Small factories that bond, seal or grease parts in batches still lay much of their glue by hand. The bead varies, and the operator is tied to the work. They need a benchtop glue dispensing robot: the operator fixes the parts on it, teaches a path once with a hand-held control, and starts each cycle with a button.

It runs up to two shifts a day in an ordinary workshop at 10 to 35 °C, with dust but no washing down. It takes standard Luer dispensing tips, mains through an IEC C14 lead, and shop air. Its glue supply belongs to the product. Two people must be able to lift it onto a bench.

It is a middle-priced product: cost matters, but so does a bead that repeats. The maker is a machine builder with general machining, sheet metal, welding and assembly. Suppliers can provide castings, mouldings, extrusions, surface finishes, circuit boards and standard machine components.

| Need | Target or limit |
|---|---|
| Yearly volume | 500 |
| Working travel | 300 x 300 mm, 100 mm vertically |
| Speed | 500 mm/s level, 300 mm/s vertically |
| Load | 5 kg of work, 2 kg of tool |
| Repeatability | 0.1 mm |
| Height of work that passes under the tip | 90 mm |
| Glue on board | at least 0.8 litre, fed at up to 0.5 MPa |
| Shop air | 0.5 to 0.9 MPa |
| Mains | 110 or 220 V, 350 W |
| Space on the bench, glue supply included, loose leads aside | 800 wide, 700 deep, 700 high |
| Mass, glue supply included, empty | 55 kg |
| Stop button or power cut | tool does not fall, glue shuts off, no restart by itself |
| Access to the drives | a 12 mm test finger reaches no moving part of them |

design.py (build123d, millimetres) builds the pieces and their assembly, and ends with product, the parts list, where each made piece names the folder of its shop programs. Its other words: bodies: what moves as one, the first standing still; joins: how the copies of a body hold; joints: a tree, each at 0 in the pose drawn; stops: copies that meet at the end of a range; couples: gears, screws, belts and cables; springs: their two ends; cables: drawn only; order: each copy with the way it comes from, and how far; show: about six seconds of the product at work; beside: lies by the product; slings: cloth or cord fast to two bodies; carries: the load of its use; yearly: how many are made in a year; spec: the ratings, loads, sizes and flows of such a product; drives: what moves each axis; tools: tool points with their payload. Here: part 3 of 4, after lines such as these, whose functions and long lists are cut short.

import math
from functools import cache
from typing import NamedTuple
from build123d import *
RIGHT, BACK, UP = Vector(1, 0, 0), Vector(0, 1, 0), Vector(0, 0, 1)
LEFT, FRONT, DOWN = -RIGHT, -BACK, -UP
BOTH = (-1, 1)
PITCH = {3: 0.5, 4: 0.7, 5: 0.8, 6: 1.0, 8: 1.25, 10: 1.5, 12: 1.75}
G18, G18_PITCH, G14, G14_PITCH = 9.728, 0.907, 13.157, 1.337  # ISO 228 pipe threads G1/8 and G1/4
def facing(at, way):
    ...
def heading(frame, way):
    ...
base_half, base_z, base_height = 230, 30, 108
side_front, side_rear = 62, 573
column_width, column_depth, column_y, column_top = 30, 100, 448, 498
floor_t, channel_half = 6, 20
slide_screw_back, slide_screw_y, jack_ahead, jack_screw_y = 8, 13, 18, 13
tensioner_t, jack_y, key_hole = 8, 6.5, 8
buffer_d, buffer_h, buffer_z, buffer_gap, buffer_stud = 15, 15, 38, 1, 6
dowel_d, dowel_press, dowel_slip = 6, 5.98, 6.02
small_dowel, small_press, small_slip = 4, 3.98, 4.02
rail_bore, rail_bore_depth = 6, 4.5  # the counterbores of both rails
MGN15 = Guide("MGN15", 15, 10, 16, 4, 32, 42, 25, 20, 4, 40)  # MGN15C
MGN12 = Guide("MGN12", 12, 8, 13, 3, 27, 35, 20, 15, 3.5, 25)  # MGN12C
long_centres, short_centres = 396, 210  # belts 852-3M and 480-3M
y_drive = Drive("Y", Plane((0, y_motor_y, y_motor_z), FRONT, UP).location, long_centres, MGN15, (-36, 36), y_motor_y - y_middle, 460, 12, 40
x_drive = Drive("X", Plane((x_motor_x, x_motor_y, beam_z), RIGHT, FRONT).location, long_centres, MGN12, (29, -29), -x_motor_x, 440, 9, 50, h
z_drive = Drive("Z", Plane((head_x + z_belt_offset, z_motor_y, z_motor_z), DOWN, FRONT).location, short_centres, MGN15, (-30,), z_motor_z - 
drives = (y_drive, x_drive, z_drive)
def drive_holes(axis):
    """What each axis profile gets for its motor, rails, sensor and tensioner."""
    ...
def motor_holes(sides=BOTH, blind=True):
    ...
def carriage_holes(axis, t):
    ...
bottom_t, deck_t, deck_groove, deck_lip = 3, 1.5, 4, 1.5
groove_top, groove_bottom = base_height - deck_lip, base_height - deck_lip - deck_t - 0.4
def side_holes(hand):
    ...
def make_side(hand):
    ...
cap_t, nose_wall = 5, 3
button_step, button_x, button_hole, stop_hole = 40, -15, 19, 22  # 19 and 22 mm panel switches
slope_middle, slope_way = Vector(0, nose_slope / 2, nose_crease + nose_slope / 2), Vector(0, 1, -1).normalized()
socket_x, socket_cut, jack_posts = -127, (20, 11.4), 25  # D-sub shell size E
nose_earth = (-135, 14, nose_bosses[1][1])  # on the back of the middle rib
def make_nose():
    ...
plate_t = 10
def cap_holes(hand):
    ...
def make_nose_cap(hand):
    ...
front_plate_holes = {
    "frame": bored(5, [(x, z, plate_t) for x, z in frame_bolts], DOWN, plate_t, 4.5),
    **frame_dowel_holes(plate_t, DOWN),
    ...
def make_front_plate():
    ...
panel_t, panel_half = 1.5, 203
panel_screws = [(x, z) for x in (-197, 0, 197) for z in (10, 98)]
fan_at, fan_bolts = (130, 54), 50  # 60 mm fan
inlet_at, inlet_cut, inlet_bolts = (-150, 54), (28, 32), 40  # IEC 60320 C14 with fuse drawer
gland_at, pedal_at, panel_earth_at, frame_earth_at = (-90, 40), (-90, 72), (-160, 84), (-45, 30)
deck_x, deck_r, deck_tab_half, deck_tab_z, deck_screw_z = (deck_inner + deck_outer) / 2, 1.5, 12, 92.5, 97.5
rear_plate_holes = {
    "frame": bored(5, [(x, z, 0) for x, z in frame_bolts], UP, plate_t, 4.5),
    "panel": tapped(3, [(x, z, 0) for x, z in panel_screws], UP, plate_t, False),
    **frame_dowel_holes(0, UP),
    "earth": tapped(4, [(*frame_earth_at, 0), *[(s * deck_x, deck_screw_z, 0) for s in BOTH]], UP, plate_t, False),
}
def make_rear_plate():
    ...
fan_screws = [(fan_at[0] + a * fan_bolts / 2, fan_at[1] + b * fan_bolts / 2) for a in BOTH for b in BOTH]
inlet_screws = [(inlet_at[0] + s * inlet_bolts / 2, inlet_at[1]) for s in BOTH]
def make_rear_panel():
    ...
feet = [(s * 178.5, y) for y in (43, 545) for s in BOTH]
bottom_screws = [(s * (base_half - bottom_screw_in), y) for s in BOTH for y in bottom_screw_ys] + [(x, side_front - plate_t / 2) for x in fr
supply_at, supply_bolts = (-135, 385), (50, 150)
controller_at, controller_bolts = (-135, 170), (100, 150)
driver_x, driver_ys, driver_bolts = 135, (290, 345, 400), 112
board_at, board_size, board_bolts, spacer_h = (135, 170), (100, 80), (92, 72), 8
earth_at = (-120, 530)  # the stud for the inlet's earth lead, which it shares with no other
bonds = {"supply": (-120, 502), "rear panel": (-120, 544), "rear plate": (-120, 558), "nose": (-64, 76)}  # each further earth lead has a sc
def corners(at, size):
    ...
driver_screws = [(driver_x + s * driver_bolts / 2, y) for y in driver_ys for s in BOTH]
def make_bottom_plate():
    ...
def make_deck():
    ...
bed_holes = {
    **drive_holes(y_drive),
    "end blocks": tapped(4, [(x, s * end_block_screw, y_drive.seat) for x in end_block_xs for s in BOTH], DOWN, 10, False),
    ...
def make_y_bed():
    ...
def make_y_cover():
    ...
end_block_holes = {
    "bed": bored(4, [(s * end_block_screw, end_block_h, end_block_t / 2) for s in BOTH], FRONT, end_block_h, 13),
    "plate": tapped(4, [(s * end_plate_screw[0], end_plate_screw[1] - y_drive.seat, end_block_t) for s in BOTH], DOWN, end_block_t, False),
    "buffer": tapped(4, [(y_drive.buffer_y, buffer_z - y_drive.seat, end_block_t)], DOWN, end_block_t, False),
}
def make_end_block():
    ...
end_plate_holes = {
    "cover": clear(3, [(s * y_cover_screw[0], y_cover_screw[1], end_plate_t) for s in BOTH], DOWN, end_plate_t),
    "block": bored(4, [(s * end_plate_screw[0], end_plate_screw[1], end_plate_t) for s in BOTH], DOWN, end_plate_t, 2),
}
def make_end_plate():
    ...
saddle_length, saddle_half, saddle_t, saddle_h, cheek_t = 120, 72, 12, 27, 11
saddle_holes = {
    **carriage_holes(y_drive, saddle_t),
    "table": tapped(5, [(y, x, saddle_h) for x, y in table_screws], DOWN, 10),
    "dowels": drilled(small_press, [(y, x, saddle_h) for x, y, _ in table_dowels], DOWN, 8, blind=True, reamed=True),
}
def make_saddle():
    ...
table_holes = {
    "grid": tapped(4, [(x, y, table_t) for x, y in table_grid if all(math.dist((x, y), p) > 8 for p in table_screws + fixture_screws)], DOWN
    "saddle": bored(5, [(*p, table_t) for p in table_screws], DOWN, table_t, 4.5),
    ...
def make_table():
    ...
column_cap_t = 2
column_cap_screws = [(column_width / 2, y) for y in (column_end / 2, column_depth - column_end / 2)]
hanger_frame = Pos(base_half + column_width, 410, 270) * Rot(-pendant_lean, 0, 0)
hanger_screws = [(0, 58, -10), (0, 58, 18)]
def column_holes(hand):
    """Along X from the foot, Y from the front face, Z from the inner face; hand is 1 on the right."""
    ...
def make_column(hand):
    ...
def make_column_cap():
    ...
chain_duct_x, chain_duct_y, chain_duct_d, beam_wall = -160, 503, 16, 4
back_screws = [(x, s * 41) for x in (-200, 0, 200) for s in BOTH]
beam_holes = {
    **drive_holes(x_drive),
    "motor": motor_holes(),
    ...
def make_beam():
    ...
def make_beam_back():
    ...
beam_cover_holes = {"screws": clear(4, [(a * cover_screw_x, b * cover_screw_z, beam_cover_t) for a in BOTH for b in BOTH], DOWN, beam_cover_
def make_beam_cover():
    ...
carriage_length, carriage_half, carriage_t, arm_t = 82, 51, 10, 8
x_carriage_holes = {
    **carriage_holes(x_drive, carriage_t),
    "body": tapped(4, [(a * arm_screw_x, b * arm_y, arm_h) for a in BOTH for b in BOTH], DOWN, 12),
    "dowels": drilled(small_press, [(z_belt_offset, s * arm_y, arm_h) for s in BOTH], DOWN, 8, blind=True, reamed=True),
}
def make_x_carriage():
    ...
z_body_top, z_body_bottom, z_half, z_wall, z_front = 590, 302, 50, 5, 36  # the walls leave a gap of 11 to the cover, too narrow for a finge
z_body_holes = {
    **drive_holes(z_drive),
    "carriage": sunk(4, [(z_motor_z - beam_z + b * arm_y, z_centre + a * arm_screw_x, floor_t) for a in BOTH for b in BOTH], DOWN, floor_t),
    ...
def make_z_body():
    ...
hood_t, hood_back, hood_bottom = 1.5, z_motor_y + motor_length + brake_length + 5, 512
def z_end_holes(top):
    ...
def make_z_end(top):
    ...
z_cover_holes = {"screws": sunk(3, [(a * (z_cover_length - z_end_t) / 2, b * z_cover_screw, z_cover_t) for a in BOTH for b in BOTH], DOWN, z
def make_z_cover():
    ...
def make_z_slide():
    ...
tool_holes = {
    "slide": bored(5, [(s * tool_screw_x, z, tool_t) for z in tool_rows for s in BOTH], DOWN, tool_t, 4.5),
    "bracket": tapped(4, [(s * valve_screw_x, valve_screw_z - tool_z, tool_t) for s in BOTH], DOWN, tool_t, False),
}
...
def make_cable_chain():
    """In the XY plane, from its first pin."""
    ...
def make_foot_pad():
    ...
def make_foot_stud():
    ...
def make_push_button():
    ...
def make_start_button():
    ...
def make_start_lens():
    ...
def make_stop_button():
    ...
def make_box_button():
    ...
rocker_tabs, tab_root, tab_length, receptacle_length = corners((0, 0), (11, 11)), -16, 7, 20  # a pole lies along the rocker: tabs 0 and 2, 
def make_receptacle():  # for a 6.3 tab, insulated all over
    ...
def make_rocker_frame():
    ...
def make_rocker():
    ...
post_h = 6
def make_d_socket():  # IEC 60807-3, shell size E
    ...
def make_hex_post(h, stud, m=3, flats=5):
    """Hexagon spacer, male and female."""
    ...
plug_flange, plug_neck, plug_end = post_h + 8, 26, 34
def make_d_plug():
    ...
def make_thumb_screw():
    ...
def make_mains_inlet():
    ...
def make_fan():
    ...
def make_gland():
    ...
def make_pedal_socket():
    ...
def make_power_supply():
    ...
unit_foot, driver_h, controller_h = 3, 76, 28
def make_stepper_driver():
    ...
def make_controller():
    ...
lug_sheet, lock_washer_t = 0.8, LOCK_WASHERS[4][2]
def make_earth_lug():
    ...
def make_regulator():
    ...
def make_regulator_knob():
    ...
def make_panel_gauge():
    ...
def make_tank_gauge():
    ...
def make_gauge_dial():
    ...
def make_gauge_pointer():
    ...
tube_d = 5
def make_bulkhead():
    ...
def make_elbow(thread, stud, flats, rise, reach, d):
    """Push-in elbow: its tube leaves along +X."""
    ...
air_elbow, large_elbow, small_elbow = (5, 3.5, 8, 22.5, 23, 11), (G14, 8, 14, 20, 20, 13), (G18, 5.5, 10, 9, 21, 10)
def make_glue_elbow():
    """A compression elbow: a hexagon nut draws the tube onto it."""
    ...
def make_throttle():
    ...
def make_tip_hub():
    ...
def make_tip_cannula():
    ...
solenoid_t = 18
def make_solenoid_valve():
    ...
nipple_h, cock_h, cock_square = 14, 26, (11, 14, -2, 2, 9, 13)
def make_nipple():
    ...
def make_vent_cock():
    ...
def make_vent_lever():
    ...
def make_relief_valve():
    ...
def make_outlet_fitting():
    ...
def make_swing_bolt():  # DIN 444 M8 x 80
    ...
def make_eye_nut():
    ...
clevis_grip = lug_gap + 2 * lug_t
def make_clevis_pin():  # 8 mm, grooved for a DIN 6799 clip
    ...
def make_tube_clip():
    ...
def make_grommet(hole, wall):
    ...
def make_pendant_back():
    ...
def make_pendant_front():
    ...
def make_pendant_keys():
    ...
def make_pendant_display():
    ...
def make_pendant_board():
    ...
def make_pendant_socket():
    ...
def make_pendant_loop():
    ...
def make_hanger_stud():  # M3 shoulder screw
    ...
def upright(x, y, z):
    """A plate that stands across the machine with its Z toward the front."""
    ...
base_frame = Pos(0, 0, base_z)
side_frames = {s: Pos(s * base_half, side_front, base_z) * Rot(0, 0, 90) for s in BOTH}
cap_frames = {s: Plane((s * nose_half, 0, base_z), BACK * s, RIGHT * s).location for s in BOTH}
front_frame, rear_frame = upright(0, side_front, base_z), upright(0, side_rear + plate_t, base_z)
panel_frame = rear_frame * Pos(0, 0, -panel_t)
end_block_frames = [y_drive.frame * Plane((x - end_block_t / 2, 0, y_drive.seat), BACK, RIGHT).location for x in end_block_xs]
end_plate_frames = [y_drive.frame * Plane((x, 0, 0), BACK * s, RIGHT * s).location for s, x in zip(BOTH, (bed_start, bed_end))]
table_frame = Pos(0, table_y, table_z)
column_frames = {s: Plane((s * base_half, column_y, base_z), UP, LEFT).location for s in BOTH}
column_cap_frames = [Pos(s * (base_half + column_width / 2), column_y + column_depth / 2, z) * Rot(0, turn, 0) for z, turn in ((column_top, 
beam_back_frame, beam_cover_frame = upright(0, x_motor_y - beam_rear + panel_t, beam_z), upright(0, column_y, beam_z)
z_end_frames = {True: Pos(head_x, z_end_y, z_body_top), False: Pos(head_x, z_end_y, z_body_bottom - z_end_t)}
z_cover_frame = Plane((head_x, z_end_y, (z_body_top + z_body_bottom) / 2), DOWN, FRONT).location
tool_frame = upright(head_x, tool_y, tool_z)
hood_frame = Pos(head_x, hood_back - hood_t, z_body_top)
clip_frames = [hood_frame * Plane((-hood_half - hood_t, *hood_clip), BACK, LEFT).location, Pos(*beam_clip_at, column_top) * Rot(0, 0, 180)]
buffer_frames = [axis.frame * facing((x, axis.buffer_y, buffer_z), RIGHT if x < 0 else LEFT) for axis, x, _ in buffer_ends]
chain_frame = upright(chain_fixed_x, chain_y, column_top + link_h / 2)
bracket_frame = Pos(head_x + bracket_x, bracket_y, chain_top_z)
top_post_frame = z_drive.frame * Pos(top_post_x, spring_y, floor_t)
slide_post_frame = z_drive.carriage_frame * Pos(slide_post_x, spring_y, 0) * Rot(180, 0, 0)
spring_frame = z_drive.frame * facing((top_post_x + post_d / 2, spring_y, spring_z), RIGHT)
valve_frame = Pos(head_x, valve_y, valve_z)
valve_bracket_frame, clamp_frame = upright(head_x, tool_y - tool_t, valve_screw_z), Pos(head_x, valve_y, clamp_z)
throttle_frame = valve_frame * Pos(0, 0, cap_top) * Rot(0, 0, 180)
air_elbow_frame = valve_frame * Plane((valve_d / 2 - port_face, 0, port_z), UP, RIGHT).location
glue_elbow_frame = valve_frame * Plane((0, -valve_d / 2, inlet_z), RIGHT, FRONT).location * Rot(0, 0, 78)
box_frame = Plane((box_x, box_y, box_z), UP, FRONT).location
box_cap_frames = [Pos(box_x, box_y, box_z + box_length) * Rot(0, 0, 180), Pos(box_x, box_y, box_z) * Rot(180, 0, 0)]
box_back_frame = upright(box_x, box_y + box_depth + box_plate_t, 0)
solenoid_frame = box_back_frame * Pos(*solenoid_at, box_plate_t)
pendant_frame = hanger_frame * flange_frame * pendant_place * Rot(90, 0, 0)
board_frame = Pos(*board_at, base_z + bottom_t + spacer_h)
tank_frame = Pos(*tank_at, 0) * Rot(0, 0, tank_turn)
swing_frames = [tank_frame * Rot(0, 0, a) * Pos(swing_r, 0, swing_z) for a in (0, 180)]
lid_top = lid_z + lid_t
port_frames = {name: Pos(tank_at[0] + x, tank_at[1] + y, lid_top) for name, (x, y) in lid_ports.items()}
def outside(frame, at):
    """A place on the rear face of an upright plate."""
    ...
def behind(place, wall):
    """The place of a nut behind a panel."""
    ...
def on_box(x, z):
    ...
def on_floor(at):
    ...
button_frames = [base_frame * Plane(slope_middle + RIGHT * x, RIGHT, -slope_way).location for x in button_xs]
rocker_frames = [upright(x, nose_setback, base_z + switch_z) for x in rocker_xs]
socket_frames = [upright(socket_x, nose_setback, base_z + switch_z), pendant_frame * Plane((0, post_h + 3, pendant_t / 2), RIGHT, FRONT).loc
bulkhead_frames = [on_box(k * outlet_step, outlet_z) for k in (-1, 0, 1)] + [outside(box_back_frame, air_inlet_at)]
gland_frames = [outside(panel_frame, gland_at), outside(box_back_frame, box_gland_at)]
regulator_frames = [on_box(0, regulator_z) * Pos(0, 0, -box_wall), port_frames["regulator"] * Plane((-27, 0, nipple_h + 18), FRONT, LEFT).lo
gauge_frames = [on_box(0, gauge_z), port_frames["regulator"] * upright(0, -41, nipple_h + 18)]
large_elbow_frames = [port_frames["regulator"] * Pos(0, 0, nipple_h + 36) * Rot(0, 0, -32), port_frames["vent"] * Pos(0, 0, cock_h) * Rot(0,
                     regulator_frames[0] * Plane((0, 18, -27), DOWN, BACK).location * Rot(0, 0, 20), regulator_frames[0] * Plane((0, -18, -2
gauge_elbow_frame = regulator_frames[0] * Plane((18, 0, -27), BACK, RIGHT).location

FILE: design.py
earth_frames = [on_floor(earth_at) * Rot(0, 0, 180), panel_frame * Pos(*panel_earth_at, panel_t), rear_frame * Pos(*frame_earth_at, plate_t) * Rot(0, 0, 180),
                base_frame * Plane(nose_earth, RIGHT, BACK).location, *[on_floor(p) * Rot(0, 0, 180) for p in bonds.values()]]
deck_screw_frames = [outside(rear_frame, (s * deck_x, deck_screw_z)) * Pos(0, 0, deck_t) for s in BOTH]
receptacle_frames = [rocker_frames[1] * Pos(*p, tab_root) for p in rocker_tabs] + [rocker_frames[0] * Pos(*p, tab_root) for p in rocker_tabs[1::2]]


def tensioner_frame(axis):
    return axis.frame * Pos(axis.centres, 0, -tensioner_t)


def jack_frame(axis):
    return tensioner_frame(axis) * Pos(jack_ahead, 0, 0)


def idler_frame(axis, z):
    return axis.frame * Pos(axis.centres, 0, z)


def stator_frame(axis):
    return axis.frame * Rot(0, 0, -90 if axis is z_drive else 0)


def rail_frames(axis):
    return [axis.frame * Pos(axis.rail_middle, y, axis.seat) for y in axis.rails]


def block_frames(axis):
    return [axis.frame * Pos(axis.carriage + s * axis.block_step / 2, y, axis.seat) for y in axis.rails for s in BOTH]


def beside_anchor(axis, y):
    return axis.anchor_frame * upright(0, y, 0)


# ================================================================ fasteners: each batch goes in at one step
# Screws on the moving bodies, the set screws, the idler pins, the spring posts and the needle's stud go in with thread locker.
# Sheet that carries a load is too thin to stretch its screws, so they have captive lock washers
fitted = {}


def batch(name, places, travel):
    """Copies of a fastener, and their step of the order: each comes down its own Z."""
    first = len(fitted.setdefault(name, []))
    fitted[name] += places
    return {"put": [f"{name}-{first + k + 1}" for k in range(len(places))], "from": heading(places[0], UP), "travel": travel}


def heads(frame, holes, lift=0):
    return [frame * facing(p + holes.way * (holes.bore_depth - lift), -holes.way) for p in holes.at]


def caps(m, length, places):
    return batch(f"Cap screw M{m}x{length}", places, length + 30 * (m == 6) + 2)


def buttons(m, length, places):
    return batch(f"Button screw M{m}x{length}", places, length + 2)


def sems(m, length, places):
    return batch(f"Sems screw M{m}x{length}", places, length + 2)


def flush(m, length, places):
    return batch(f"Countersunk screw M{m}x{length}", places, length + 2)


def nuts(m, places):
    return batch(f"Nut M{m}", places, 14)


def dowels(d, length, frame, holes):
    return batch(f"Dowel {d}x{length}", heads(frame, holes, 1 - holes.depth), length)


def on_plate(frame, points, z, way=UP):
    return [frame * facing((*p, z), way) for p in points]


def drive_fixings(axis, t):
    holes, g, short = drive_holes(axis), axis.guide, axis.guide is MGN12
    rails = heads(axis.frame, holes["rails"], g.rail_h - rail_bore_depth)
    return {
        "rails": caps(3, 8 if short else 10, rails),
        "motor": caps(4, 10, heads(axis.frame, motor_holes(), motor_flange)),
        "flat": batch("Set screw M3x4", [axis.frame * facing((shaft_flat + 4, 0, set_screw_z), RIGHT)], 6),
        "round": batch("Set screw M3x4", [axis.frame * facing((0, shaft_d / 2 + 4, set_screw_z), BACK)], 6),
        "slide": buttons(5, 14, on_plate(tensioner_frame(axis), [(-slide_screw_back, s * slide_screw_y) for s in BOTH], 0, DOWN)),
        "jack block": buttons(3, 14, heads(jack_frame(axis), jack_block_holes["floor"])),
        "jack": caps(3, 20, heads(jack_frame(axis), jack_block_holes["jack"])),
        "sensor": buttons(3, 8, heads(axis.frame, holes["sensor"], sensor_foot)),
        "jaw": buttons(3, 16, heads(axis.anchor_frame, anchor_holes["jaw"], jaw_t)),
        "anchor": caps(3, 10, heads(axis.carriage_frame, carriage_holes(axis, t)["anchor"])),
        "blocks": caps(3, 8, heads(axis.carriage_frame, carriage_holes(axis, t)["blocks"])),
    }


drive_fix = {axis.name: drive_fixings(axis, t) for axis, t in zip(drives, (saddle_t, carriage_t, carriage_t))}
column_bolt_heads = {s: heads(column_frames[s], column_holes(s)["bolts"]) for s in BOTH}
chain_top_places = on_plate(bracket_frame, bracket_chain_holes, link_h / 2 + bracket_t)
fix = {
    "rear frame": caps(5, 16, heads(rear_frame, rear_plate_holes["frame"])),
    "front frame": caps(5, 16, heads(front_frame, front_plate_holes["frame"])),
    **{("nose cap", s): flush(4, 12, heads(cap_frames[s], cap_holes(s)["screws"])) for s in BOTH},
    "bottom": sems(4, 10, on_plate(base_frame, bottom_screws, 0, DOWN)),
    "foot nuts": nuts(10, on_plate(base_frame, feet, -NUTS[10][1])),
    "supply": sems(4, 6, on_plate(base_frame, corners(supply_at, supply_bolts), 0, DOWN)),  # no deeper than 3 into its case, for the sake of its insulation
    "units": buttons(3, 6, on_plate(base_frame, corners(controller_at, controller_bolts) + driver_screws, bottom_t + unit_foot)),
    "board": buttons(3, 6, on_plate(board_frame, corners((0, 0), board_bolts), board_t)),
    "earth": buttons(4, 8, on_plate(base_frame, [earth_at], 0, DOWN)),
    "earth nut": nuts(4, [earth_frames[0] * Pos(0, 0, lock_washer_t + lug_sheet)]),
    "frame earth": buttons(4, 8, [earth_frames[2] * Pos(0, 0, lock_washer_t + lug_sheet)]),
    "nose earth": buttons(4, 8, [earth_frames[3] * Pos(0, 0, lock_washer_t + lug_sheet)]),
    "bonds": buttons(4, 6, [place * Pos(0, 0, lock_washer_t + lug_sheet) for place in earth_frames[4:]]),
    "decks": buttons(4, 8, [place * Pos(0, 0, lock_washer_t) for place in deck_screw_frames]),
    "panel earth": buttons(4, 8, on_plate(panel_frame, [panel_earth_at], 0, DOWN)),
    "panel earth nut": nuts(4, [earth_frames[1] * Pos(0, 0, lock_washer_t + lug_sheet)]),
    "panel": sems(3, 8, on_plate(panel_frame, panel_screws, 0, DOWN)),
    "fan": buttons(4, 20, on_plate(panel_frame, fan_screws, 0, DOWN)),
    "fan nuts": nuts(4, on_plate(panel_frame, fan_screws, panel_t + 15)),
    "inlet": buttons(3, 8, on_plate(panel_frame, inlet_screws, -3, DOWN)),
    "inlet nuts": nuts(3, on_plate(panel_frame, inlet_screws, panel_t)),
    "end blocks": caps(4, 20, [place for frame in end_block_frames for place in heads(frame, end_block_holes["bed"])]),
    **{("end plate", k): caps(4, 10, heads(frame, end_plate_holes["block"])) for k, frame in enumerate(end_plate_frames)},
    **{("Y cover", k): buttons(3, 12, heads(frame, end_plate_holes["cover"])) for k, frame in enumerate(end_plate_frames)},
    "table dowels": dowels(small_dowel, 12, y_drive.carriage_frame, saddle_holes["dowels"]),
    "table": caps(5, 12, heads(table_frame, table_holes["saddle"])),
    **{("bed dowels", end): dowels(small_dowel, 12, y_drive.frame, bed_holes[f"{end} dowels"]) for end in ("rear", "front")},
    **{("end dowel", s, end): dowels(small_dowel, 12, side_frames[s], side_holes(s)[f"{end} dowel"]) for s in BOTH for end in ("rear", "front")},
    **{("side dowels", s): dowels(dowel_d, 16, side_frames[s], side_holes(s)["dowels"]) for s in BOTH},
    **{("beam dowels", s): dowels(dowel_d, 16, x_drive.frame, beam_holes[f"{end} dowels"]) for s, end in zip(BOTH, ("left", "right"))},
    **{("column", s): caps(6, 20, column_bolt_heads[s][:4]) for s in BOTH},
    **{("beam", s): caps(6, 20, column_bolt_heads[s][4:]) for s in BOTH},
    **{("column cap", k): buttons(4, 8, on_plate(frame, [(0, y - column_depth / 2) for _, y in column_cap_screws], column_cap_t)) for k, frame in enumerate(column_cap_frames)},
    "beam cover": buttons(4, 16, heads(beam_cover_frame, beam_cover_holes["screws"])),
    "beam back": sems(3, 8, on_plate(beam_back_frame, back_screws, 0, DOWN)),
    "Z dowels": dowels(small_dowel, 12, x_drive.carriage_frame, x_carriage_holes["dowels"]),
    "Z body": flush(4, 16, heads(z_drive.frame, z_body_holes["carriage"])),
    "Z top": flush(3, 16, heads(z_end_frames[True], z_end_holes(True)["body"])),
    "Z bottom": flush(3, 16, heads(z_end_frames[False], z_end_holes(False)["body"])),
    "Z cover": flush(3, 8, heads(z_cover_frame, z_cover_holes["screws"])),
    **{side: sems(3, 8, heads(z_drive.frame, z_body_holes[side], hood_half + hood_t - z_half)) for side in ("hood left", "hood right")},
    "clip": buttons(4, 8, [clip_frames[0] * Pos(0, 0, 2)]),
    "clip nut": nuts(4, [behind(clip_frames[0], hood_t)]),
    "beam clip": buttons(4, 6, [clip_frames[1] * Pos(0, 0, 2)]),
    "chain bracket": sems(3, 8, on_plate(bracket_frame, bracket_holes, bracket_t)),
    "chain foot": batch("Button screw M3x8", heads(x_drive.frame, beam_holes["chain"], 3), 30),
    "chain head": buttons(3, 12, [behind(place, bracket_t + 3) for place in chain_top_places]),
    "chain nuts": nuts(3, chain_top_places),
    "tool plate": caps(5, 12, heads(tool_frame, tool_holes["slide"])[:4]),
    "valve bracket": buttons(4, 12, heads(valve_bracket_frame, valve_bracket_holes["tool plate"])),
    "valve clamp": flush(4, 12, heads(valve_bracket_frame, valve_bracket_holes["clamp"])),
    "valve lock": batch("Set screw M4x6", [clamp_frame * facing((0, -valve_d / 2 - 6, clamp_t / 2), FRONT)], 8),
    "valve ties": caps(3, 30, heads(valve_frame, fluid_holes["ties"])),
    **{("box cap", k): flush(3, 8, heads(frame, box_cap_holes["case"])) for k, frame in enumerate(box_cap_frames)},
    "box back": buttons(3, 8, on_plate(box_back_frame, box_back_screws, 0, DOWN)),
    "box column": sems(4, 10, on_plate(box_back_frame, box_column_screws, 0, DOWN)),
    "solenoid": caps(3, 22, on_plate(solenoid_frame, [(0, y) for y in solenoid_screws], solenoid_t)),
    "hanger": sems(3, 8, [hanger_frame * facing(Vector(p) + RIGHT * hanger_t, RIGHT) for p in hanger_screws]),
}


def screws(kind, m, length):
    return [place * make_screw(kind, m, length) for place in fitted[f"{kind} M{m}x{length}"]]


def buffer_posts(length):
    return [place * make_hex_post(h, buffer_stud, 4, 7) for place, h in zip(buffer_frames, buffer_spacers) if h == length]


def copies(piece, places):
    return [place * piece for place in places]


if __name__ == "__main__":
    assembly = Compound(children=[
        side_frames[-1] * make_side(-1),  # Left side-1
        side_frames[1] * make_side(1),  # Right side-1
        front_frame * make_front_plate(),  # Front plate-1
        rear_frame * make_rear_plate(),  # Rear plate-1
        panel_frame * make_rear_panel(),  # Rear panel-1
        base_frame * make_nose(),  # Nose-1
        cap_frames[-1] * make_nose_cap(-1),  # Left nose cap-1
        cap_frames[1] * make_nose_cap(1),  # Right nose cap-1
        base_frame * make_bottom_plate(),  # Bottom plate-1
        *[Pos(s * deck_x, side_front, base_z + groove_bottom) * make_deck() for s in BOTH],  # Deck

        *[on_floor(p) * make_weld_nut() for p in feet],  # Weld nut
        *[Pos(*p, 0) * make_foot_pad() for p in feet],  # Foot pad
        *[Pos(*p, 0) * make_foot_stud() for p in feet],  # Foot stud
        y_drive.frame * make_y_bed(),  # Y bed-1
        y_drive.frame * make_y_cover(),  # Y cover-1
        *copies(make_end_block(), end_block_frames),  # Y end block
        *copies(make_end_plate(), end_plate_frames),  # Y end plate
        y_drive.carriage_frame * make_saddle(),  # Saddle-1
        table_frame * make_table(),  # Table-1
        column_frames[-1] * make_column(-1),  # Left column-1
        column_frames[1] * make_column(1),  # Right column-1
        *copies(make_column_cap(), column_cap_frames),  # Column cap
        x_drive.frame * make_beam(),  # Beam-1
        beam_back_frame * make_beam_back(),  # Beam back-1
        beam_cover_frame * make_beam_cover(),  # Beam cover-1
        x_drive.carriage_frame * make_x_carriage(),  # X carriage-1
        z_drive.frame * make_z_body(),  # Z body-1
        z_end_frames[True] * make_z_end(True),  # Z top plate-1
        z_end_frames[False] * make_z_end(False),  # Z bottom plate-1
        z_cover_frame * make_z_cover(),  # Z cover-1
        z_drive.carriage_frame * make_z_slide(),  # Z slide-1
        tool_frame * make_tool_plate(),  # Tool plate-1
        hood_frame * make_motor_hood(),  # Motor hood-1
        *copies(make_tube_clip(), clip_frames),  # Tube clip
        hood_frame * facing((hood_lead[0], 0, hood_lead[1]), BACK) * make_grommet(hood_lead_d, hood_t),  # Grommet-1
        Pos(chain_duct_x, chain_duct_y, column_top - beam_wall) * make_grommet(chain_duct_d, beam_wall),  # Beam grommet-1
        chain_frame * make_cable_chain(),  # Cable chain-1
        bracket_frame * make_chain_bracket(),  # Chain bracket-1
        *copies(make_spring_post(), (top_post_frame, slide_post_frame)),  # Spring post
        spring_frame * make_balance_spring(),  # Balance spring-1
        *copies(make_rail(y_drive), rail_frames(y_drive)),  # Y rail
        *copies(make_rail(x_drive), rail_frames(x_drive)),  # X rail
        *copies(make_rail(z_drive), rail_frames(z_drive)),  # Z rail
        *copies(make_ball_block(MGN15), block_frames(y_drive)),  # Y block
        *copies(make_ball_block(MGN12), block_frames(x_drive)),  # X block
        *copies(make_ball_block(MGN15), block_frames(z_drive)),  # Z block
        *[place * Pos(0, 0, h) * make_buffer() for place, h in zip(buffer_frames, buffer_spacers)],  # Buffer
        *buffer_posts(10),  # Spacer M4x10
        *buffer_posts(23),  # Spacer M4x23
        *buffer_posts(25),  # Spacer M4x25
        *buffer_posts(45),  # Spacer M4x45
        *[stator_frame(axis) * make_stator() for axis in (y_drive, x_drive)],  # Motor stator
        *[axis.frame * make_rotor() for axis in (y_drive, x_drive)],  # Motor rotor
        stator_frame(z_drive) * make_stator(),  # Z motor stator-1
        z_drive.frame * make_rotor(),  # Z motor rotor-1
        stator_frame(z_drive) * make_brake(),  # Z motor brake-1
        *[axis.frame * make_pulley() for axis in drives],  # Pulley
        *[axis.frame * make_belt(long_centres) for axis in (y_drive, x_drive)],  # Long belt
        z_drive.frame * make_belt(short_centres),  # Short belt-1
        *[idler_frame(axis, 0) * make_idler() for axis in drives],  # Idler
        *[idler_frame(axis, idler_z) * make_ring(idler_bore, idler_race, idler_width) for axis in drives],  # Idler race
        *[idler_frame(axis, 0) * make_idler_pin() for axis in drives],  # Idler pin
        *[idler_frame(axis, clip_z) * make_e_clip(clip_groove, 7, clip_t) for axis in drives],  # Idler clip
        *[tensioner_frame(axis) * make_idler_slide() for axis in drives],  # Idler slide
        *[jack_frame(axis) * make_jack_block() for axis in drives],  # Jack block
        *[axis.anchor_frame * make_belt_anchor() for axis in drives],  # Belt anchor
        *[beside_anchor(axis, anchor_face + jaw_t) * make_belt_jaw() for axis in drives],  # Belt jaw
        *[beside_anchor(axis, anchor_back) * make_home_flag() for axis in drives],  # Home flag
        *[axis.frame * make_home_sensor() for axis in drives],  # Home sensor
        valve_bracket_frame * make_valve_bracket(),  # Valve bracket-1
        clamp_frame * make_valve_clamp(),  # Valve clamp-1
        valve_frame * make_fluid_body(),  # Fluid body-1
        valve_frame * make_valve_cylinder(),  # Valve cylinder-1
        valve_frame * make_valve_cap(),  # Valve cap-1
        valve_frame * Pos(0, 0, piston_z) * make_piston(),  # Piston-1
        valve_frame * make_needle(),  # Valve needle-1
        valve_frame * Pos(0, 0, piston_z + piston_h) * make_valve_spring(),  # Valve spring-1
        valve_frame * Pos(0, 0, sleeve_z) * make_guide_sleeve(),  # Guide sleeve-1
        *[valve_frame * Pos(0, 0, z) * make_o_ring(3.7, 1.5) for z in (sleeve_z - gland_depth / 2, fluid_top - spigot_h / 2)],  # Needle O-ring
        valve_frame * Pos(0, 0, piston_z + piston_h / 2) * make_o_ring(16.5, 2),  # Piston O-ring-1
        valve_frame * Pos(0, 0, barrel_top - 0.6) * make_o_ring(22, 1.5),  # Cap O-ring-1
        valve_frame * Pos(0, 0, 0.4) * make_o_ring(10, 1),  # Nozzle O-ring-1
        valve_frame * make_nozzle(),  # Nozzle-1
        valve_frame * make_tip_nut(),  # Tip nut-1
        valve_frame * make_tip_hub(),  # Tip hub-1
        valve_frame * make_tip_cannula(),  # Tip cannula-1
        throttle_frame * make_throttle(),  # Air throttle-1
        air_elbow_frame * make_elbow(*air_elbow),  # Air elbow-1
        glue_elbow_frame * make_glue_elbow(),  # Glue elbow-1
        box_frame * make_air_box(),  # Air box case-1
        *copies(make_box_cap(), box_cap_frames),  # Air box cap
        box_back_frame * make_box_back(),  # Air box back-1
        solenoid_frame * make_solenoid_valve(),  # Solenoid valve-1
        gauge_elbow_frame * make_elbow(*small_elbow),  # Gauge elbow-1
        *copies(make_regulator(), regulator_frames),  # Regulator
        *copies(make_regulator_knob(), regulator_frames),  # Regulator knob
        *[place * Pos(0, 0, wall) * make_ring(30, 37, 7) for place, wall in zip(regulator_frames, (box_wall, 0))],  # Regulator ring
        gauge_frames[0] * make_panel_gauge(),  # Box gauge-1
        gauge_frames[0] * make_gauge_dial(),  # Box gauge dial-1
        gauge_frames[0] * Rot(0, 0, 225) * make_gauge_pointer(),  # Box gauge pointer-1
        gauge_frames[0] * Pos(0, 0, 3.5) * make_round((0, 0), (38, 0), (38, 1), (0, 1)),  # Box gauge glass-1
        behind(gauge_frames[0], box_wall) * make_ring(40, 48, 5),  # Gauge nut-1
        *copies(make_bulkhead(), bulkhead_frames),  # Bulkhead union
        *[behind(place, wall) * make_nut(12, 16, 4) for place, wall in zip(bulkhead_frames, [box_wall] * 3 + [box_plate_t])],  # Union nut
        on_box(*box_button) * make_box_button(),  # Air box button-1
        behind(on_box(*box_button), box_wall) * make_nut(16, 19, 3),  # Air box button nut-1
        *copies(make_gland(), gland_frames),  # Cable gland
        *[behind(place, wall) * make_nut(12, 15, 4) for place, wall in zip(gland_frames, (panel_t, box_plate_t))],  # Gland nut
        tank_frame * make_tank_shell(),  # Tank shell-1
        tank_frame * Pos(0, 0, tank_floor_z) * make_tank_floor(),  # Tank floor-1
        *[place * upright(0, y, 0) * make_tank_lug() for place in swing_frames for y in (-lug_gap / 2, lug_gap / 2 + lug_t)],  # Tank lug
        tank_frame * Pos(0, 0, lid_z) * make_tank_lid(),  # Tank lid-1
        tank_frame * Pos(0, 0, tank_h - gasket_squeeze) * make_gasket(),  # Lid gasket-1
        *copies(make_swing_bolt(), swing_frames),  # Swing bolt
        *[place * Pos(0, 0, lid_top - swing_z) * Rot(0, 0, 28) * make_eye_nut() for place in swing_frames],  # Eye nut
        *[place * upright(0, -clevis_grip / 2, 0) * make_clevis_pin() for place in swing_frames],  # Clevis pin
        *[place * upright(0, clevis_grip / 2 + 0.92, 0) * make_e_clip(6, 12, 0.7) for place in swing_frames],  # Clevis clip
        port_frames["regulator"] * make_nipple(),  # Nipple-1
        gauge_frames[1] * make_tank_gauge(),  # Tank gauge-1
        gauge_frames[1] * make_gauge_dial(),  # Tank gauge dial-1
        gauge_frames[1] * Rot(0, 0, 270) * make_gauge_pointer(),  # Tank gauge pointer-1
        gauge_frames[1] * Pos(0, 0, 3.5) * make_round((0, 0), (38, 0), (38, 1), (0, 1)),  # Tank gauge glass-1
        port_frames["vent"] * make_vent_cock(),  # Vent cock-1
        port_frames["vent"] * make_vent_lever(),  # Vent lever-1
        *copies(make_elbow(*large_elbow), large_elbow_frames),  # Large elbow
        *[place * facing((large_elbow[4] - 2, 0, large_elbow[3]), RIGHT) * make_ring(tube_d, 12, 3.5) for place in large_elbow_frames],  # Large elbow collar
        port_frames["relief"] * make_relief_valve(),  # Relief valve-1
        port_frames["outlet"] * make_outlet_fitting(),  # Outlet fitting-1
        port_frames["outlet"] * Pos(0, 0, 12) * make_ring(tube_d, 11, 2.5),  # Outlet collar-1
        *copies(make_push_button(), button_frames[:4]),  # Push button
        button_frames[4] * make_stop_button(),  # Stop button-1
        button_frames[5] * make_start_button(),  # Start button-1
        button_frames[5] * make_start_lens(),  # Start lens-1
        *[behind(place, nose_wall) * make_nut(button_hole, 22, 3) for place in (*button_frames[:4], button_frames[5])],  # Button nut
        behind(button_frames[4], nose_wall) * make_nut(stop_hole, 25, 4),  # Stop button nut-1
        rocker_frames[0] * make_rocker_frame(),  # Enable switch-1
        rocker_frames[0] * make_rocker(),  # Enable rocker-1
        rocker_frames[1] * make_rocker_frame(),  # Mains switch-1
        rocker_frames[1] * make_rocker(),  # Mains rocker-1
        *copies(make_receptacle(), receptacle_frames),  # Receptacle
        socket_frames[0] * make_d_socket(),  # D-sub socket-1
        *[socket_frames[0] * Pos(s * jack_posts / 2, 0, 1) * make_hex_post(post_h, 4) for s in BOTH],  # Jack post
        *copies(make_d_plug(), socket_frames),  # Lead plug
        *[place * Pos(s * jack_posts / 2, 0, plug_flange) * make_thumb_screw() for place in socket_frames for s in BOTH],  # Thumb screw
        outside(panel_frame, inlet_at) * make_mains_inlet(),  # Mains inlet-1
        outside(panel_frame, pedal_at) * make_pedal_socket(),  # Pedal socket-1
        behind(outside(panel_frame, pedal_at), panel_t) * make_nut(12, 15, 3),  # Pedal socket nut-1
        panel_frame * Pos(*fan_at, panel_t) * make_fan(),  # Fan-1
        on_floor(supply_at) * make_power_supply(),  # Power supply-1
        *[on_floor((driver_x, y)) * make_stepper_driver() for y in driver_ys],  # Stepper driver
        on_floor(controller_at) * make_controller(),  # Motion controller-1
        *copies(make_lock_washer(4), earth_frames + deck_screw_frames),  # Toothed washer
        *[place * Pos(0, 0, lock_washer_t) * make_earth_lug() for place in earth_frames],  # Earth lug
        board_frame * make_interface_board(),  # Interface board-1
        *[on_floor(p) * make_hex_post(spacer_h, 4) for p in corners(board_at, board_bolts)],  # Board spacer
        hanger_frame * make_pendant_hanger(),  # Pendant hanger-1
        *copies(make_hanger_stud(), heads(hanger_frame, hanger_holes["studs"])),  # Hanger stud
        pendant_frame * make_pendant_back(),  # Pendant back-1
        pendant_frame * make_pendant_front(),  # Pendant front-1
        pendant_frame * make_pendant_keys(),  # Pendant keys-1
        pendant_frame * make_pendant_display(),  # Pendant display-1
        pendant_frame * make_pendant_board(),  # Pendant board-1
        pendant_frame * make_pendant_loop(),  # Pendant loop-1
        socket_frames[1] * make_pendant_socket(),  # Pendant socket-1
        *screws("Button screw", 3, 6),  # Button screw M3x6
        *screws("Button screw", 3, 8),  # Button screw M3x8
        *screws("Button screw", 3, 12),  # Button screw M3x12
        *screws("Button screw", 3, 14),  # Button screw M3x14
        *screws("Button screw", 3, 16),  # Button screw M3x16
        *screws("Button screw", 4, 6),  # Button screw M4x6
        *screws("Button screw", 4, 8),  # Button screw M4x8
        *screws("Button screw", 4, 12),  # Button screw M4x12
        *screws("Button screw", 4, 16),  # Button screw M4x16
        *screws("Button screw", 4, 20),  # Button screw M4x20
        *screws("Button screw", 5, 14),  # Button screw M5x14
        *copies(make_sems_screw(3, 8), fitted["Sems screw M3x8"]),  # Sems screw M3x8
        *copies(make_sems_screw(4, 6), fitted["Sems screw M4x6"]),  # Sems screw M4x6
        *copies(make_sems_screw(4, 10), fitted["Sems screw M4x10"]),  # Sems screw M4x10
        *screws("Cap screw", 3, 8),  # Cap screw M3x8
        *screws("Cap screw", 3, 10),  # Cap screw M3x10
        *screws("Cap screw", 3, 20),  # Cap screw M3x20
        *screws("Cap screw", 3, 22),  # Cap screw M3x22
        *screws("Cap screw", 3, 30),  # Cap screw M3x30
        *screws("Cap screw", 4, 10),  # Cap screw M4x10
        *screws("Cap screw", 4, 20),  # Cap screw M4x20
        *screws("Cap screw", 5, 12),  # Cap screw M5x12
        *screws("Cap screw", 5, 16),  # Cap screw M5x16
        *screws("Cap screw", 6, 20),  # Cap screw M6x20
        *screws("Countersunk screw", 3, 8),  # Countersunk screw M3x8
        *screws("Countersunk screw", 3, 16),  # Countersunk screw M3x16
        *screws("Countersunk screw", 4, 12),  # Countersunk screw M4x12
        *screws("Countersunk screw", 4, 16),  # Countersunk screw M4x16
        *screws("Set screw", 3, 4),  # Set screw M3x4
        *screws("Set screw", 4, 6),  # Set screw M4x6
        *copies(make_nut(3, *NUTS[3]), fitted["Nut M3"]),  # Nut M3
        *copies(make_nut(4, *NUTS[4]), fitted["Nut M4"]),  # Nut M4
        *copies(make_nut(10, *NUTS[10]), fitted["Nut M10"]),  # Nut M10
        *copies(make_dowel(small_dowel, 12), fitted["Dowel 4x12"]),  # Dowel 4x12
        *copies(make_dowel(dowel_d, 16), fitted["Dowel 6x16"]),  # Dowel 6x16
    ])


# ================================================================ the product
EXTRUSION, PLATE, SHEET = "aluminium 6063-T6", "aluminium 6061-T6", "aluminium 5052-H32"
STEEL, THIN_STEEL, BAR, STAINLESS, STAINLESS_BAR = "mild steel S235", "steel DC01", "free-cutting steel 11SMnPb30", "stainless steel 304", "stainless steel 303"
SATIN, BRIGHT, BLACK = "#e4e6e3 anodised aluminium", "aluminium", "#15191a anodised aluminium"


def thread(male, d, pitch, start, end):
    """A thread between two points, or between two heights on the Z axis."""
    start, end = [(0, 0, p) if isinstance(p, (int, float)) else p for p in (start, end)]
    return {"male": male, "d": d, "pitch": pitch, "from": start, "to": end}


def made(name, material, finish, *threads):
    return {name: {"folder": name.lower().replace(" ", "_"), "material": material, "finish": finish, **({"threads": threads} if threads else {})}}


def bought(name, what, material, finish, grams=None, *threads):
    return {name: {"bought": what, "material": material, "finish": finish, **({"grams": grams} if grams else {}), **({"threads": threads} if threads else {})}}


def standard(name):
    kind, size = name.rsplit(" ", 1)
    if kind == "Sems screw":
        m, length = map(int, size[1:].split("x"))
        return bought(name, f"button head socket screw {size} with captive toothed lock washer", "steel", "nickel", None, thread(True, m, PITCH[m], 0, LOCK_WASHERS[m][2] - length))
    return {name: {"bought": f"{({'Nut': 'ISO4032', 'Dowel': 'ISO2338'}.get(kind) or SCREWS[kind][0])} {size}", **({"finish": "nickel"} if kind in SCREWS else {})}}


def panel_nut(name, d, pitch, h):
    return bought(name, f"panel nut M{d}x{pitch}", "brass", "nickel", None, thread(False, d, pitch, 0, h))


def guide(axis, rail_grams, block_grams):
    what = f"{axis.guide.name}C linear guide, rail {axis.rail_length} long, with two ball blocks"
    return (bought(f"{axis.name} rail", what, "steel", "steel", rail_grams)
            | bought(f"{axis.name} block", what, "steel", "steel", block_grams, *[thread(False, 3, 0.5, *ends) for ends in block_threads(axis.guide)]))


def gauge(name, what, finish, *threads):
    return (bought(name, what, "steel", finish, 45, *threads) | bought(f"{name} dial", what, "aluminium", "white paint", 3)
            | bought(f"{name} pointer", what, "aluminium", "black paint") | bought(f"{name} glass", what, "PC", "clear", 2))


MOTOR = "stepper motor NEMA 23, 57 x 56, 1.2 N m, 2.8 A"
BRAKE_MOTOR = f"{MOTOR}, with spring-applied brake 1 N m, 24 V 4 W"
IDLER = "idler pulley HTD 3M, 20 teeth, for belt 15, on two ball bearings of bore 5"
PENDANT = "teach pendant 5 V with 320 x 240 display and 31 keys"
REGULATOR = "air regulator G1/4, 0.05 to 0.9 MPa"
pieces = (
    made("Left side", EXTRUSION, SATIN) | made("Right side", EXTRUSION, SATIN) | made("Nose", EXTRUSION, SATIN)
    | made("Front plate", PLATE, BRIGHT) | made("Rear plate", PLATE, BRIGHT) | made("Left nose cap", PLATE, BRIGHT) | made("Right nose cap", PLATE, BRIGHT)
    | made("Rear panel", THIN_STEEL, "zinc steel") | made("Bottom plate", STEEL, "zinc steel") | made("Deck", STAINLESS, "stainless steel")
    | made("Y bed", EXTRUSION, BRIGHT) | made("Y cover", EXTRUSION, BRIGHT) | made("Y end block", PLATE, BRIGHT) | made("Y end plate", PLATE, BRIGHT)
    | made("Saddle", EXTRUSION, BRIGHT) | made("Table", PLATE, BRIGHT)
    | made("Left column", EXTRUSION, SATIN) | made("Right column", EXTRUSION, SATIN) | made("Column cap", SHEET, BRIGHT)
    | made("Beam", EXTRUSION, SATIN) | made("Beam back", SHEET, SATIN) | made("Beam cover", EXTRUSION, SATIN) | made("X carriage", EXTRUSION, BRIGHT)
    | made("Z body", EXTRUSION, SATIN) | made("Z top plate", PLATE, BRIGHT) | made("Z bottom plate", PLATE, BRIGHT) | made("Z cover", EXTRUSION, SATIN)
    | made("Z slide", EXTRUSION, BRIGHT) | made("Tool plate", PLATE, BRIGHT) | made("Motor hood", SHEET, SATIN) | made("Chain bracket", STAINLESS, "stainless steel")
    | made("Spring post", BAR, "zinc steel", thread(True, 4, 0.7, -1.3, -floor_t)) | made("Balance spring", "spring steel", "steel")
    | made("Idler pin", BAR, "blackened steel", thread(True, 6, 1, -1.6, -tensioner_t))
    | made("Idler slide", STEEL, "zinc steel", thread(False, 6, 1, tensioner_t, 0)) | made("Jack block", STEEL, "zinc steel")
    | made("Belt anchor", PLATE, BRIGHT) | made("Belt jaw", THIN_STEEL, "zinc steel") | made("Home flag", THIN_STEEL, "zinc steel")
    | made("Valve bracket", PLATE, BRIGHT) | made("Valve clamp", PLATE, BRIGHT)
    | made("Fluid body", PLATE, BLACK, thread(False, nozzle_thread, 1, fluid_recess[1], fluid_thread)) | made("Valve cylinder", PLATE, BLACK, thread(False, cap_thread, 1, barrel_top - 1.2, cap_thread_z))
    | made("Valve cap", PLATE, BLACK, thread(True, cap_thread, 1, cap_spigot_z, cap_relief[1])) | made("Piston", STAINLESS_BAR, "stainless steel", thread(False, 3, 0.5, 0, piston_hole.thread_depth))
    | made("Valve needle", "stainless steel 420", "stainless steel", thread(True, 3, 0.5, needle_relief[2], needle_stud[0][1])) | made("Valve spring", STAINLESS, "stainless steel")
    | made("Guide sleeve", "phosphor bronze", "bronze")
    | made("Nozzle", STAINLESS_BAR, "stainless steel", thread(True, nozzle_thread, 1, nozzle_reliefs[0][2], nozzle_upper[0][1]), thread(True, nozzle_thread, 1, nozzle_reliefs[1][1], luer_top))
    | made("Tip nut", STAINLESS_BAR, "stainless steel", thread(False, nozzle_thread, 1, tip_nut_top, tip_nut_top - tip_nut_thread))
    | made("Air box case", EXTRUSION, "#cfd7d8 anodised aluminium") | made("Air box cap", SHEET, BRIGHT) | made("Air box back", SHEET, BRIGHT)
    | made("Tank shell", STAINLESS, "stainless steel") | made("Tank floor", STAINLESS, "stainless steel") | made("Tank lug", STAINLESS, "stainless steel")
    | made("Tank lid", STAINLESS, "stainless steel") | made("Lid gasket", "silicone", "white rubber")
    | made("Pendant hanger", THIN_STEEL, "zinc steel") | made("Interface board", "FR4", "green plastic")
    | guide(y_drive, 490, 59) | guide(x_drive, 285, 34) | guide(z_drive, 235, 59)
    | bought("Motor stator", MOTOR, "steel", "black paint", 520) | bought("Motor rotor", MOTOR, "steel", "steel", 200)
    | bought("Z motor stator", BRAKE_MOTOR, "steel", "black paint", 520) | bought("Z motor rotor", BRAKE_MOTOR, "steel", "steel", 200) | bought("Z motor brake", BRAKE_MOTOR, "steel", "black paint", 350)
    | bought("Idler", IDLER, "aluminium", BRIGHT, 14) | bought("Idler race", IDLER, "steel", "steel")
    | bought("Pulley", "timing pulley HTD 3M, 20 teeth, for belt 15, bore 8", "aluminium", BRIGHT, None,
             *[thread(False, 3, 0.5, way * hub_d / 2 + UP * set_screw_z, way * shaft_d / 2 + UP * set_screw_z) for way in (RIGHT, BACK)])
    | bought("Long belt", "timing belt HTD 852-3M-15", "rubber CR", "black rubber", 32) | bought("Short belt", "timing belt HTD 480-3M-15", "rubber CR", "black rubber", 18)
    | {"Idler clip": {"bought": "DIN6799 3.2"}, "Clevis clip": {"bought": "DIN6799 6"}}
    | bought("Buffer", "rubber buffer 15 x 15 with a steel stud M4x6", "rubber NR", "black rubber", 6, thread(True, 4, 0.7, 0, -buffer_stud)) | bought("Home sensor", "slotted optical sensor 24 V, NPN", "PBT-GF30", "black plastic", 3)
    | bought("Cable chain", "cable chain 15 x 30, R50, 28 links with end pieces, harnessed with three leads and three tubes", "PA6-GF30", "#38393b plastic", 270)
    | bought("Tube clip", "P-clip 12", "PA6", "white plastic") | bought("Grommet", "grommet for a 14 mm hole", "rubber EPDM", "black rubber")
    | bought("Beam grommet", "grommet for a 16 mm hole", "rubber EPDM", "black rubber")
    | bought("Weld nut", "hexagon weld nut DIN 929 M10", STEEL, "zinc steel", None, thread(False, 10, 1.5, -1.15, 8))
    | bought("Foot pad", "levelling foot 47, M10", "rubber NBR", "black rubber", 25) | bought("Foot stud", "levelling foot 47, M10", "steel", "zinc steel", 30, thread(True, 10, 1.5, 20, 50))
    | bought("Needle O-ring", "ORING 3.7x1.5", "rubber FKM", "green rubber") | bought("Piston O-ring", "ORING 16.5x2", "rubber NBR", "black rubber")
    | bought("Cap O-ring", "ORING 22x1.5", "rubber NBR", "black rubber") | bought("Nozzle O-ring", "ORING 10x1", "rubber FKM", "green rubber")
    | bought("Tip hub", "dispensing tip, 20 gauge, bent, Luer", "PP", "#35b89a plastic") | bought("Tip cannula", "dispensing tip, 20 gauge, bent, Luer", STAINLESS, "stainless steel")
    | bought("Air throttle", "one-way throttle elbow M5, push-in", "PBT-GF30", "#ecece2 plastic", 9, thread(True, 5, 0.8, 0, -3.5))
    | bought("Air elbow", "long push-in elbow M5", "PBT-GF30", "#ecece2 plastic", 8, thread(True, 5, 0.8, 0, -air_elbow[1]))
    | bought("Glue elbow", "compression elbow R1/8", "brass", "brass", None, thread(True, G18, G18_PITCH, 0, -small_elbow[1]))
    | bought("Gauge elbow", "push-in elbow R1/8", "PBT-GF30", "black plastic", 9, thread(True, G18, G18_PITCH, 0, -small_elbow[1]))
    | bought("Solenoid valve", "5/2 solenoid valve 24 V 2.5 W with fittings and silencers", "aluminium", "dark grey paint", 130)
    | bought("Regulator", REGULATOR, "aluminium A380", "black paint", 150, thread(True, 30, 1.5, 0, 10), thread(False, G18, G18_PITCH, (18, 0, -27), (9, 0, -27)),
             *[thread(False, G14, G14_PITCH, (0, s * 18, -27), (0, s * 9, -27)) for s in BOTH])
    | bought("Regulator knob", REGULATOR, "acetal (POM)", "black plastic", 15) | bought("Regulator ring", "ring nut M30x1.5", "acetal (POM)", "#e0402e plastic", None, thread(False, 30, 1.5, 0, 7))
    | gauge("Box gauge", "pressure gauge 40, flush fitting, with push-in stem, 1 MPa", "chrome", thread(True, 40, 1, 0, -12)) | panel_nut("Gauge nut", 40, 1, 5)
    | gauge("Tank gauge", "pressure gauge 40, R1/8, 1 MPa", "black paint", thread(True, G18, G18_PITCH, -22, -31))
    | bought("Bulkhead union", "push-in bulkhead union M12x1", "brass", "nickel", None, thread(True, 12, 1, 0, -16)) | panel_nut("Union nut", 12, 1, 4)
    | bought("Air box button", "lit latching mushroom switch 16 mm, 24 V", "aluminium", "#b3203c paint", 22, thread(True, 16, 1, 0, -14)) | panel_nut("Air box button nut", 16, 1, 3)
    | {"Cable gland": {"bought": "GLAND M12", "finish": "black plastic"}} | panel_nut("Gland nut", 12, 1.5, 4)
    | bought("Swing bolt", "eye bolt DIN 444 M8x80", STAINLESS, "stainless steel", None, thread(True, 8, 1.25, 80, 50))
    | bought("Eye nut", "ring nut M8", STAINLESS, "stainless steel", None, thread(False, 8, 1.25, 0, 8.5)) | bought("Clevis pin", "grooved clevis pin 8x23", STAINLESS, "stainless steel")
    | bought("Nipple", "hexagon nipple R1/4", STAINLESS, "stainless steel", None, thread(True, G14, G14_PITCH, 0, -8), thread(True, G14, G14_PITCH, nipple_h, nipple_h + 8))
    | bought("Vent cock", "mini ball valve R1/4", "brass", "brass", None, thread(True, G14, G14_PITCH, 0, -8), thread(False, G14, G14_PITCH, cock_h, cock_h - 9)) | bought("Vent lever", "mini ball valve R1/4", "PA6", "red plastic")
    | bought("Large elbow", "push-in elbow R1/4", "PBT-GF30", "black plastic", 20, thread(True, G14, G14_PITCH, 0, -large_elbow[1])) | bought("Large elbow collar", "push-in elbow R1/4", "acetal (POM)", "#2452d6 plastic")
    | bought("Relief valve", "relief valve R1/4, 0.7 MPa", STAINLESS, "stainless steel", None, thread(True, G14, G14_PITCH, 0, -8))
    | bought("Outlet fitting", "push-in through fitting R1/4", "brass", "brass", None, thread(True, G14, G14_PITCH, 0, -8)) | bought("Outlet collar", "push-in through fitting R1/4", "acetal (POM)", "#2452d6 plastic")
    | bought("Push button", "metal push button 19 mm, 24 V", STAINLESS, "stainless steel", 20, thread(True, button_hole, 1, 0, -14))
    | bought("Start button", "lit metal push button 19 mm, 24 V", STAINLESS, "stainless steel", 20, thread(True, button_hole, 1, 0, -14)) | bought("Start lens", "lit metal push button 19 mm, 24 V", "PC", "#4f9dff plastic")
    | bought("Stop button", "emergency stop button 22 mm, two NC contacts, 24 V 3 A", "PC", "#e8333a plastic", 35, thread(True, stop_hole, 1, 0, -14))
    | panel_nut("Button nut", button_hole, 1, 3) | panel_nut("Stop button nut", stop_hole, 1, 4)
    | bought("Enable switch", "rocker switch KCD4, green, 250 V 16 A", "PA6", "black plastic", 12) | bought("Enable rocker", "rocker switch KCD4, green, 250 V 16 A", "PC", "#2f9a6c plastic")
    | bought("Mains switch", "two-pole rocker switch KCD4, red, lit, 250 V 16 A", "PA6", "black plastic", 12) | bought("Mains rocker", "two-pole rocker switch KCD4, red, lit, 250 V 16 A", "PC", "#f2401e plastic")
    | bought("Receptacle", "push-on receptacle 6.3, fully insulated", "PA6", "blue plastic", 1)
    | bought("D-sub socket", "D-sub socket, shell E", "steel", "nickel", 8)
    | bought("Jack post", "D-sub jack post M3", "brass", "nickel", None, thread(True, 3, 0.5, 0, -4), thread(False, 3, 0.5, post_h, 1))
    | bought("Lead plug", "moulded D-sub plug of the pendant lead", "PVC", "#f08a3c plastic", 18) | bought("Thumb screw", "D-sub thumb screw M3", "steel", "#f08a3c plastic", 2, thread(True, 3, 0.5, -6, -11))
    | bought("Mains inlet", "mains inlet IEC C14 with fuse 250 V 5 A", "PA6-GF30 V0", "black plastic", 25)
    | bought("Pedal socket", "circular socket GX12", "zinc", "nickel", 8, thread(True, 12, 1, 0, -8)) | panel_nut("Pedal socket nut", 12, 1, 3)
    | bought("Fan", "fan 60 x 15, 24 V 2 W", "PBT-GF30 V0", "black plastic", 40)
    | bought("Power supply", "enclosed power supply, 110 or 220 V in, 24 V 14.6 A out, 350 W", "aluminium", BRIGHT, 760, *[thread(False, 4, 0.7, (*p, 0), (*p, 5)) for p in corners((0, 0), supply_bolts)])
    | bought("Stepper driver", "stepper driver 20 to 50 V, 4.2 A peak", "aluminium", "black paint", 230)
    | bought("Motion controller", "three-axis dispensing controller 24 V 8 W, 16 inputs and 8 outputs", "steel", "dark grey paint", 420)
    | bought("Earth lug", "ring terminal M4", "copper", "tin") | bought("Toothed washer", "toothed lock washer DIN 6797 A 4.3", "spring steel", "zinc steel")
    | bought("Board spacer", "hexagon spacer M3x8", "brass", "brass", None, thread(True, 3, 0.5, 0, -4), thread(False, 3, 0.5, spacer_h, 1))
    | bought("Hanger stud", "shoulder screw M3, 4 x 2.5, with a coned head", STAINLESS, "stainless steel", None, thread(True, 3, 0.5, 0, -3))
    | bought("Pendant back", PENDANT, "ABS", "#3a3b3e plastic") | bought("Pendant front", PENDANT, "ABS", "#3a3b3e plastic") | bought("Pendant keys", PENDANT, "PC", "#c9d6de plastic", 35)
    | bought("Pendant display", PENDANT, "glass", "#86aaa4 plastic", 40) | bought("Pendant board", PENDANT, "FR4", "green plastic", 55) | bought("Pendant loop", PENDANT, "ABS", "#f08a3c plastic")
    | bought("Pendant socket", PENDANT, "steel", "nickel", 9, *[thread(False, 3, 0.5, (s * jack_posts / 2, 0, post_h + 1), (s * jack_posts / 2, 0, 2)) for s in BOTH])
)
for name in fitted:
    pieces |= standard(name)
for h in sorted(set(buffer_spacers)):
    pieces |= bought(f"Spacer M4x{h}", f"hexagon spacer M4x{h}", "steel", "zinc steel", None, thread(True, 4, 0.7, 0, -buffer_stud), thread(False, 4, 0.7, h, max(1, h - 10)))


def each(name, *numbers):
    return [f"{name}-{k}" for k in numbers]


def ones(*names):
    return [f"{name}-1" for name in names]


def named(*steps):
    return [name for step in steps for name in step["put"]]


def put(names, way=None, travel=40):
    return {"put": [names] if isinstance(names, str) else names, **({"from": way, "travel": travel} if way else {})}


def built(name, steps, way, travel):
    """A group that is built aside, and its way in."""
    return [{"group": name, "steps": steps}, put(f"@{name}", way, travel)]


def number(axis):
    return [a.name for a in drives].index(axis.name) + 1


def belt_of(axis):
    return "Short belt-1" if axis is z_drive else f"Long belt-{number(axis)}"


def blocks_of(axis):
    return each(f"{axis.name} block", *range(1, 2 * len(axis.rails) + 1))


def motor_of(axis):
    """Stator and rotor, then the brake if it has one."""
    return ones("Z motor stator", "Z motor rotor", "Z motor brake") if axis is z_drive else [f"Motor {part}-{number(axis)}" for part in ("stator", "rotor")]


def buffer_steps(k):
    h, way = buffer_spacers[k], heading(buffer_frames[k], UP)
    return [put(f"Spacer M4x{h}-{buffer_spacers[:k + 1].count(h)}", way, 10), put(f"Buffer-{k + 1}", way, 10)]

def drive_steps(axis, profile):
    """An axis profile with its guides, motor, idler, sensor and belt. The clamp is screwed onto the belt on the bench; with the idler slid back, the belt then lifts over the flanges."""
    k, screw, up, along, across = number(axis), drive_fix[axis.name], heading(axis.frame, UP), heading(axis.frame, RIGHT), heading(axis.frame, BACK)
    motor = [put(motor_of(axis)), put(f"Pulley-{k}", up), screw["flat"], screw["round"]]
    belt = [put(belt_of(axis)), put(f"Belt anchor-{k}", up), put(f"Home flag-{k}", up), put(f"Belt jaw-{k}", across), screw["jaw"]]
    return [
        put(profile), put(each(f"{axis.name} rail", *range(1, len(axis.rails) + 1)), up), screw["rails"], put(blocks_of(axis), along, axis.centres + 60),
        *built(f"{axis.name} motor", motor, -up, 90), screw["motor"],
        *built(f"{axis.name} tensioner", [put(f"Idler slide-{k}"), put(f"Idler pin-{k}", up)], -up, 90), screw["slide"],
        put(f"Jack block-{k}", -up, 70), screw["jack block"], put([f"Idler-{k}", f"Idler race-{k}"], up), put(f"Idler clip-{k}", -along, 10),
        put(f"Home sensor-{k}", up), screw["sensor"], {"group": f"{axis.name} belt", "steps": belt}, put(f"@{axis.name} belt", up), screw["jack"],
    ]


def carriage_steps(axis, carriage, *more):
    """The carriage goes onto clamp and blocks, with its rib against those of the first rail."""
    screw, up = drive_fix[axis.name], heading(axis.frame, UP)
    onto = built(f"{axis.name} carriage", [put(carriage), *more], up, 40) if more else [put(carriage, up)]
    return [*onto, screw["blocks"], screw["anchor"]]


def on_carriage(axis):
    k, screw = number(axis), drive_fix[axis.name]
    return blocks_of(axis) + [f"Belt anchor-{k}", f"Home flag-{k}", f"Belt jaw-{k}"] + named(screw["jaw"], screw["anchor"], screw["blocks"])


def turning(axis):
    k, screw = number(axis), drive_fix[axis.name]
    return {f"{axis.name} rotor": [motor_of(axis)[1], f"Pulley-{k}", *named(screw["flat"], screw["round"])], f"{axis.name} idler": [f"Idler-{k}"]}


def elbow(k):
    return [f"Large elbow-{k}", f"Large elbow collar-{k}"]


def all_in(steps):
    return [name for step in steps for name in (all_in(step["steps"]) if "group" in step else step["put"]) if name[0] != "@"]


slope_out = -slope_way
nose_steps = [
    put("Nose-1"), put(each("Push button", 1, 2, 3, 4) + ["Stop button-1"], slope_out), put(ones("Start button", "Start lens"), slope_out),
    put(each("Button nut", 1, 2, 3, 4, 5) + ["Stop button nut-1"], slope_way, 28),
    put(ones("Enable switch", "Enable rocker"), FRONT), put(ones("Mains switch", "Mains rocker"), FRONT), put("D-sub socket-1", FRONT), put(each("Jack post", 1, 2), FRONT),
    put(each("Receptacle", *range(1, len(receptacle_frames) + 1)), BACK, 10), put("Toothed washer-4", BACK), put("Earth lug-4", BACK), fix["nose earth"],
]
foot_steps = [step for k in range(1, 5) for step in built(f"foot {k}", [put([f"Foot pad-{k}", f"Foot stud-{k}"]), put(fix["foot nuts"]["put"][k - 1], UP)], DOWN, 40)]
bottom_steps = [
    put("Bottom plate-1"), put(each("Weld nut", 1, 2, 3, 4), UP, 10), *foot_steps,
    fix["earth"], put(ones("Power supply", "Motion controller", "Toothed washer") + each("Stepper driver", 1, 2, 3) + each("Board spacer", 1, 2, 3, 4), UP),
    fix["supply"], fix["units"], put("Earth lug-1", UP), fix["earth nut"], put("Interface board-1", UP), fix["board"],
    put(each("Toothed washer", 5, 6, 7, 8), UP), put(each("Earth lug", 5, 6, 7, 8), UP), fix["bonds"],
]
panel_steps = [
    put("Rear panel-1"), put("Fan-1", FRONT), fix["fan"], fix["fan nuts"], put(ones("Mains inlet", "Pedal socket", "Cable gland"), BACK), fix["inlet"], fix["inlet nuts"],
    put(ones("Pedal socket nut", "Gland nut"), FRONT, 20), fix["panel earth"], put("Toothed washer-2", FRONT), put("Earth lug-2", FRONT), fix["panel earth nut"],
]
z_steps = drive_steps(z_drive, "Z body-1") + [put("Spring post-1", FRONT)]
slide_steps = carriage_steps(z_drive, "Z slide-1", put("Spring post-2", BACK))
piston_steps = [put("Piston-1"), {"put": ["Piston O-ring-1"], "in_place": "opened"}, put("Valve needle-1", DOWN)]
valve_steps = [
    put("Fluid body-1"), put("Needle O-ring-1", UP), put("Guide sleeve-1", UP), put("Needle O-ring-2", UP), put("Valve cylinder-1", UP), fix["valve ties"],
    put("Nozzle O-ring-1", DOWN), put("Nozzle-1", DOWN), *built("piston", piston_steps, UP, 110), put("Valve spring-1", UP, 50), put("Cap O-ring-1", UP), put("Valve cap-1", UP),
    put(ones("Tip hub", "Tip cannula"), DOWN), {"put": ["Tip nut-1"], "path": [DOWN * 24, Vector(-3, 0, -4), DOWN * 20]},
]
tool_steps = [
    put("Tool plate-1", FRONT), fix["tool plate"],
    *built("valve holder", [put("Valve bracket-1"), put("Valve clamp-1", FRONT), fix["valve clamp"]], FRONT, 40), fix["valve bracket"],
    *built("valve", valve_steps, UP, 130), fix["valve lock"], put("Air throttle-1", UP, 10), put("Air elbow-1", RIGHT, 10), put("Glue elbow-1", FRONT, 10),
]
head_steps = [
    *built("Z top", [put("Z top plate-1"), *buffer_steps(4)], UP, 50), fix["Z top"], *built("Z bottom", [put("Z bottom plate-1"), *buffer_steps(5)], DOWN, 70), fix["Z bottom"],
    put("Z cover-1", FRONT), fix["Z cover"],
    *built("hood", [put("Motor hood-1"), put("Grommet-1", BACK, 10), put("Tube clip-1", LEFT), fix["clip"], fix["clip nut"]], BACK, 110), fix["hood left"], fix["hood right"],
]
bracket_steps = [put("Chain bracket-1", UP), fix["chain bracket"], fix["chain head"], fix["chain nuts"]]
box_steps = [
    put("Air box case-1"), put(ones("Box gauge", "Box gauge dial", "Box gauge pointer", "Box gauge glass"), FRONT), put("Gauge nut-1", BACK),
    put(each("Bulkhead union", 1, 2, 3) + ["Air box button-1"], FRONT), put(each("Union nut", 1, 2, 3) + ["Air box button nut-1"], BACK),
    *built("regulator", [put(ones("Regulator", "Regulator knob")), put(elbow(3), UP), put(elbow(4), DOWN), put("Gauge elbow-1", RIGHT)], BACK, 140), put("Regulator ring-1", FRONT),
    *built("air box back", [put("Air box back-1"), put("Solenoid valve-1", FRONT), fix["solenoid"], put(["Bulkhead union-4", "Cable gland-2"], BACK), put(["Union nut-4", "Gland nut-2"], FRONT)], BACK, 40),
    fix["box back"], put("Air box cap-1", UP), fix["box cap", 0], put("Air box cap-2", DOWN), fix["box cap", 1],
]
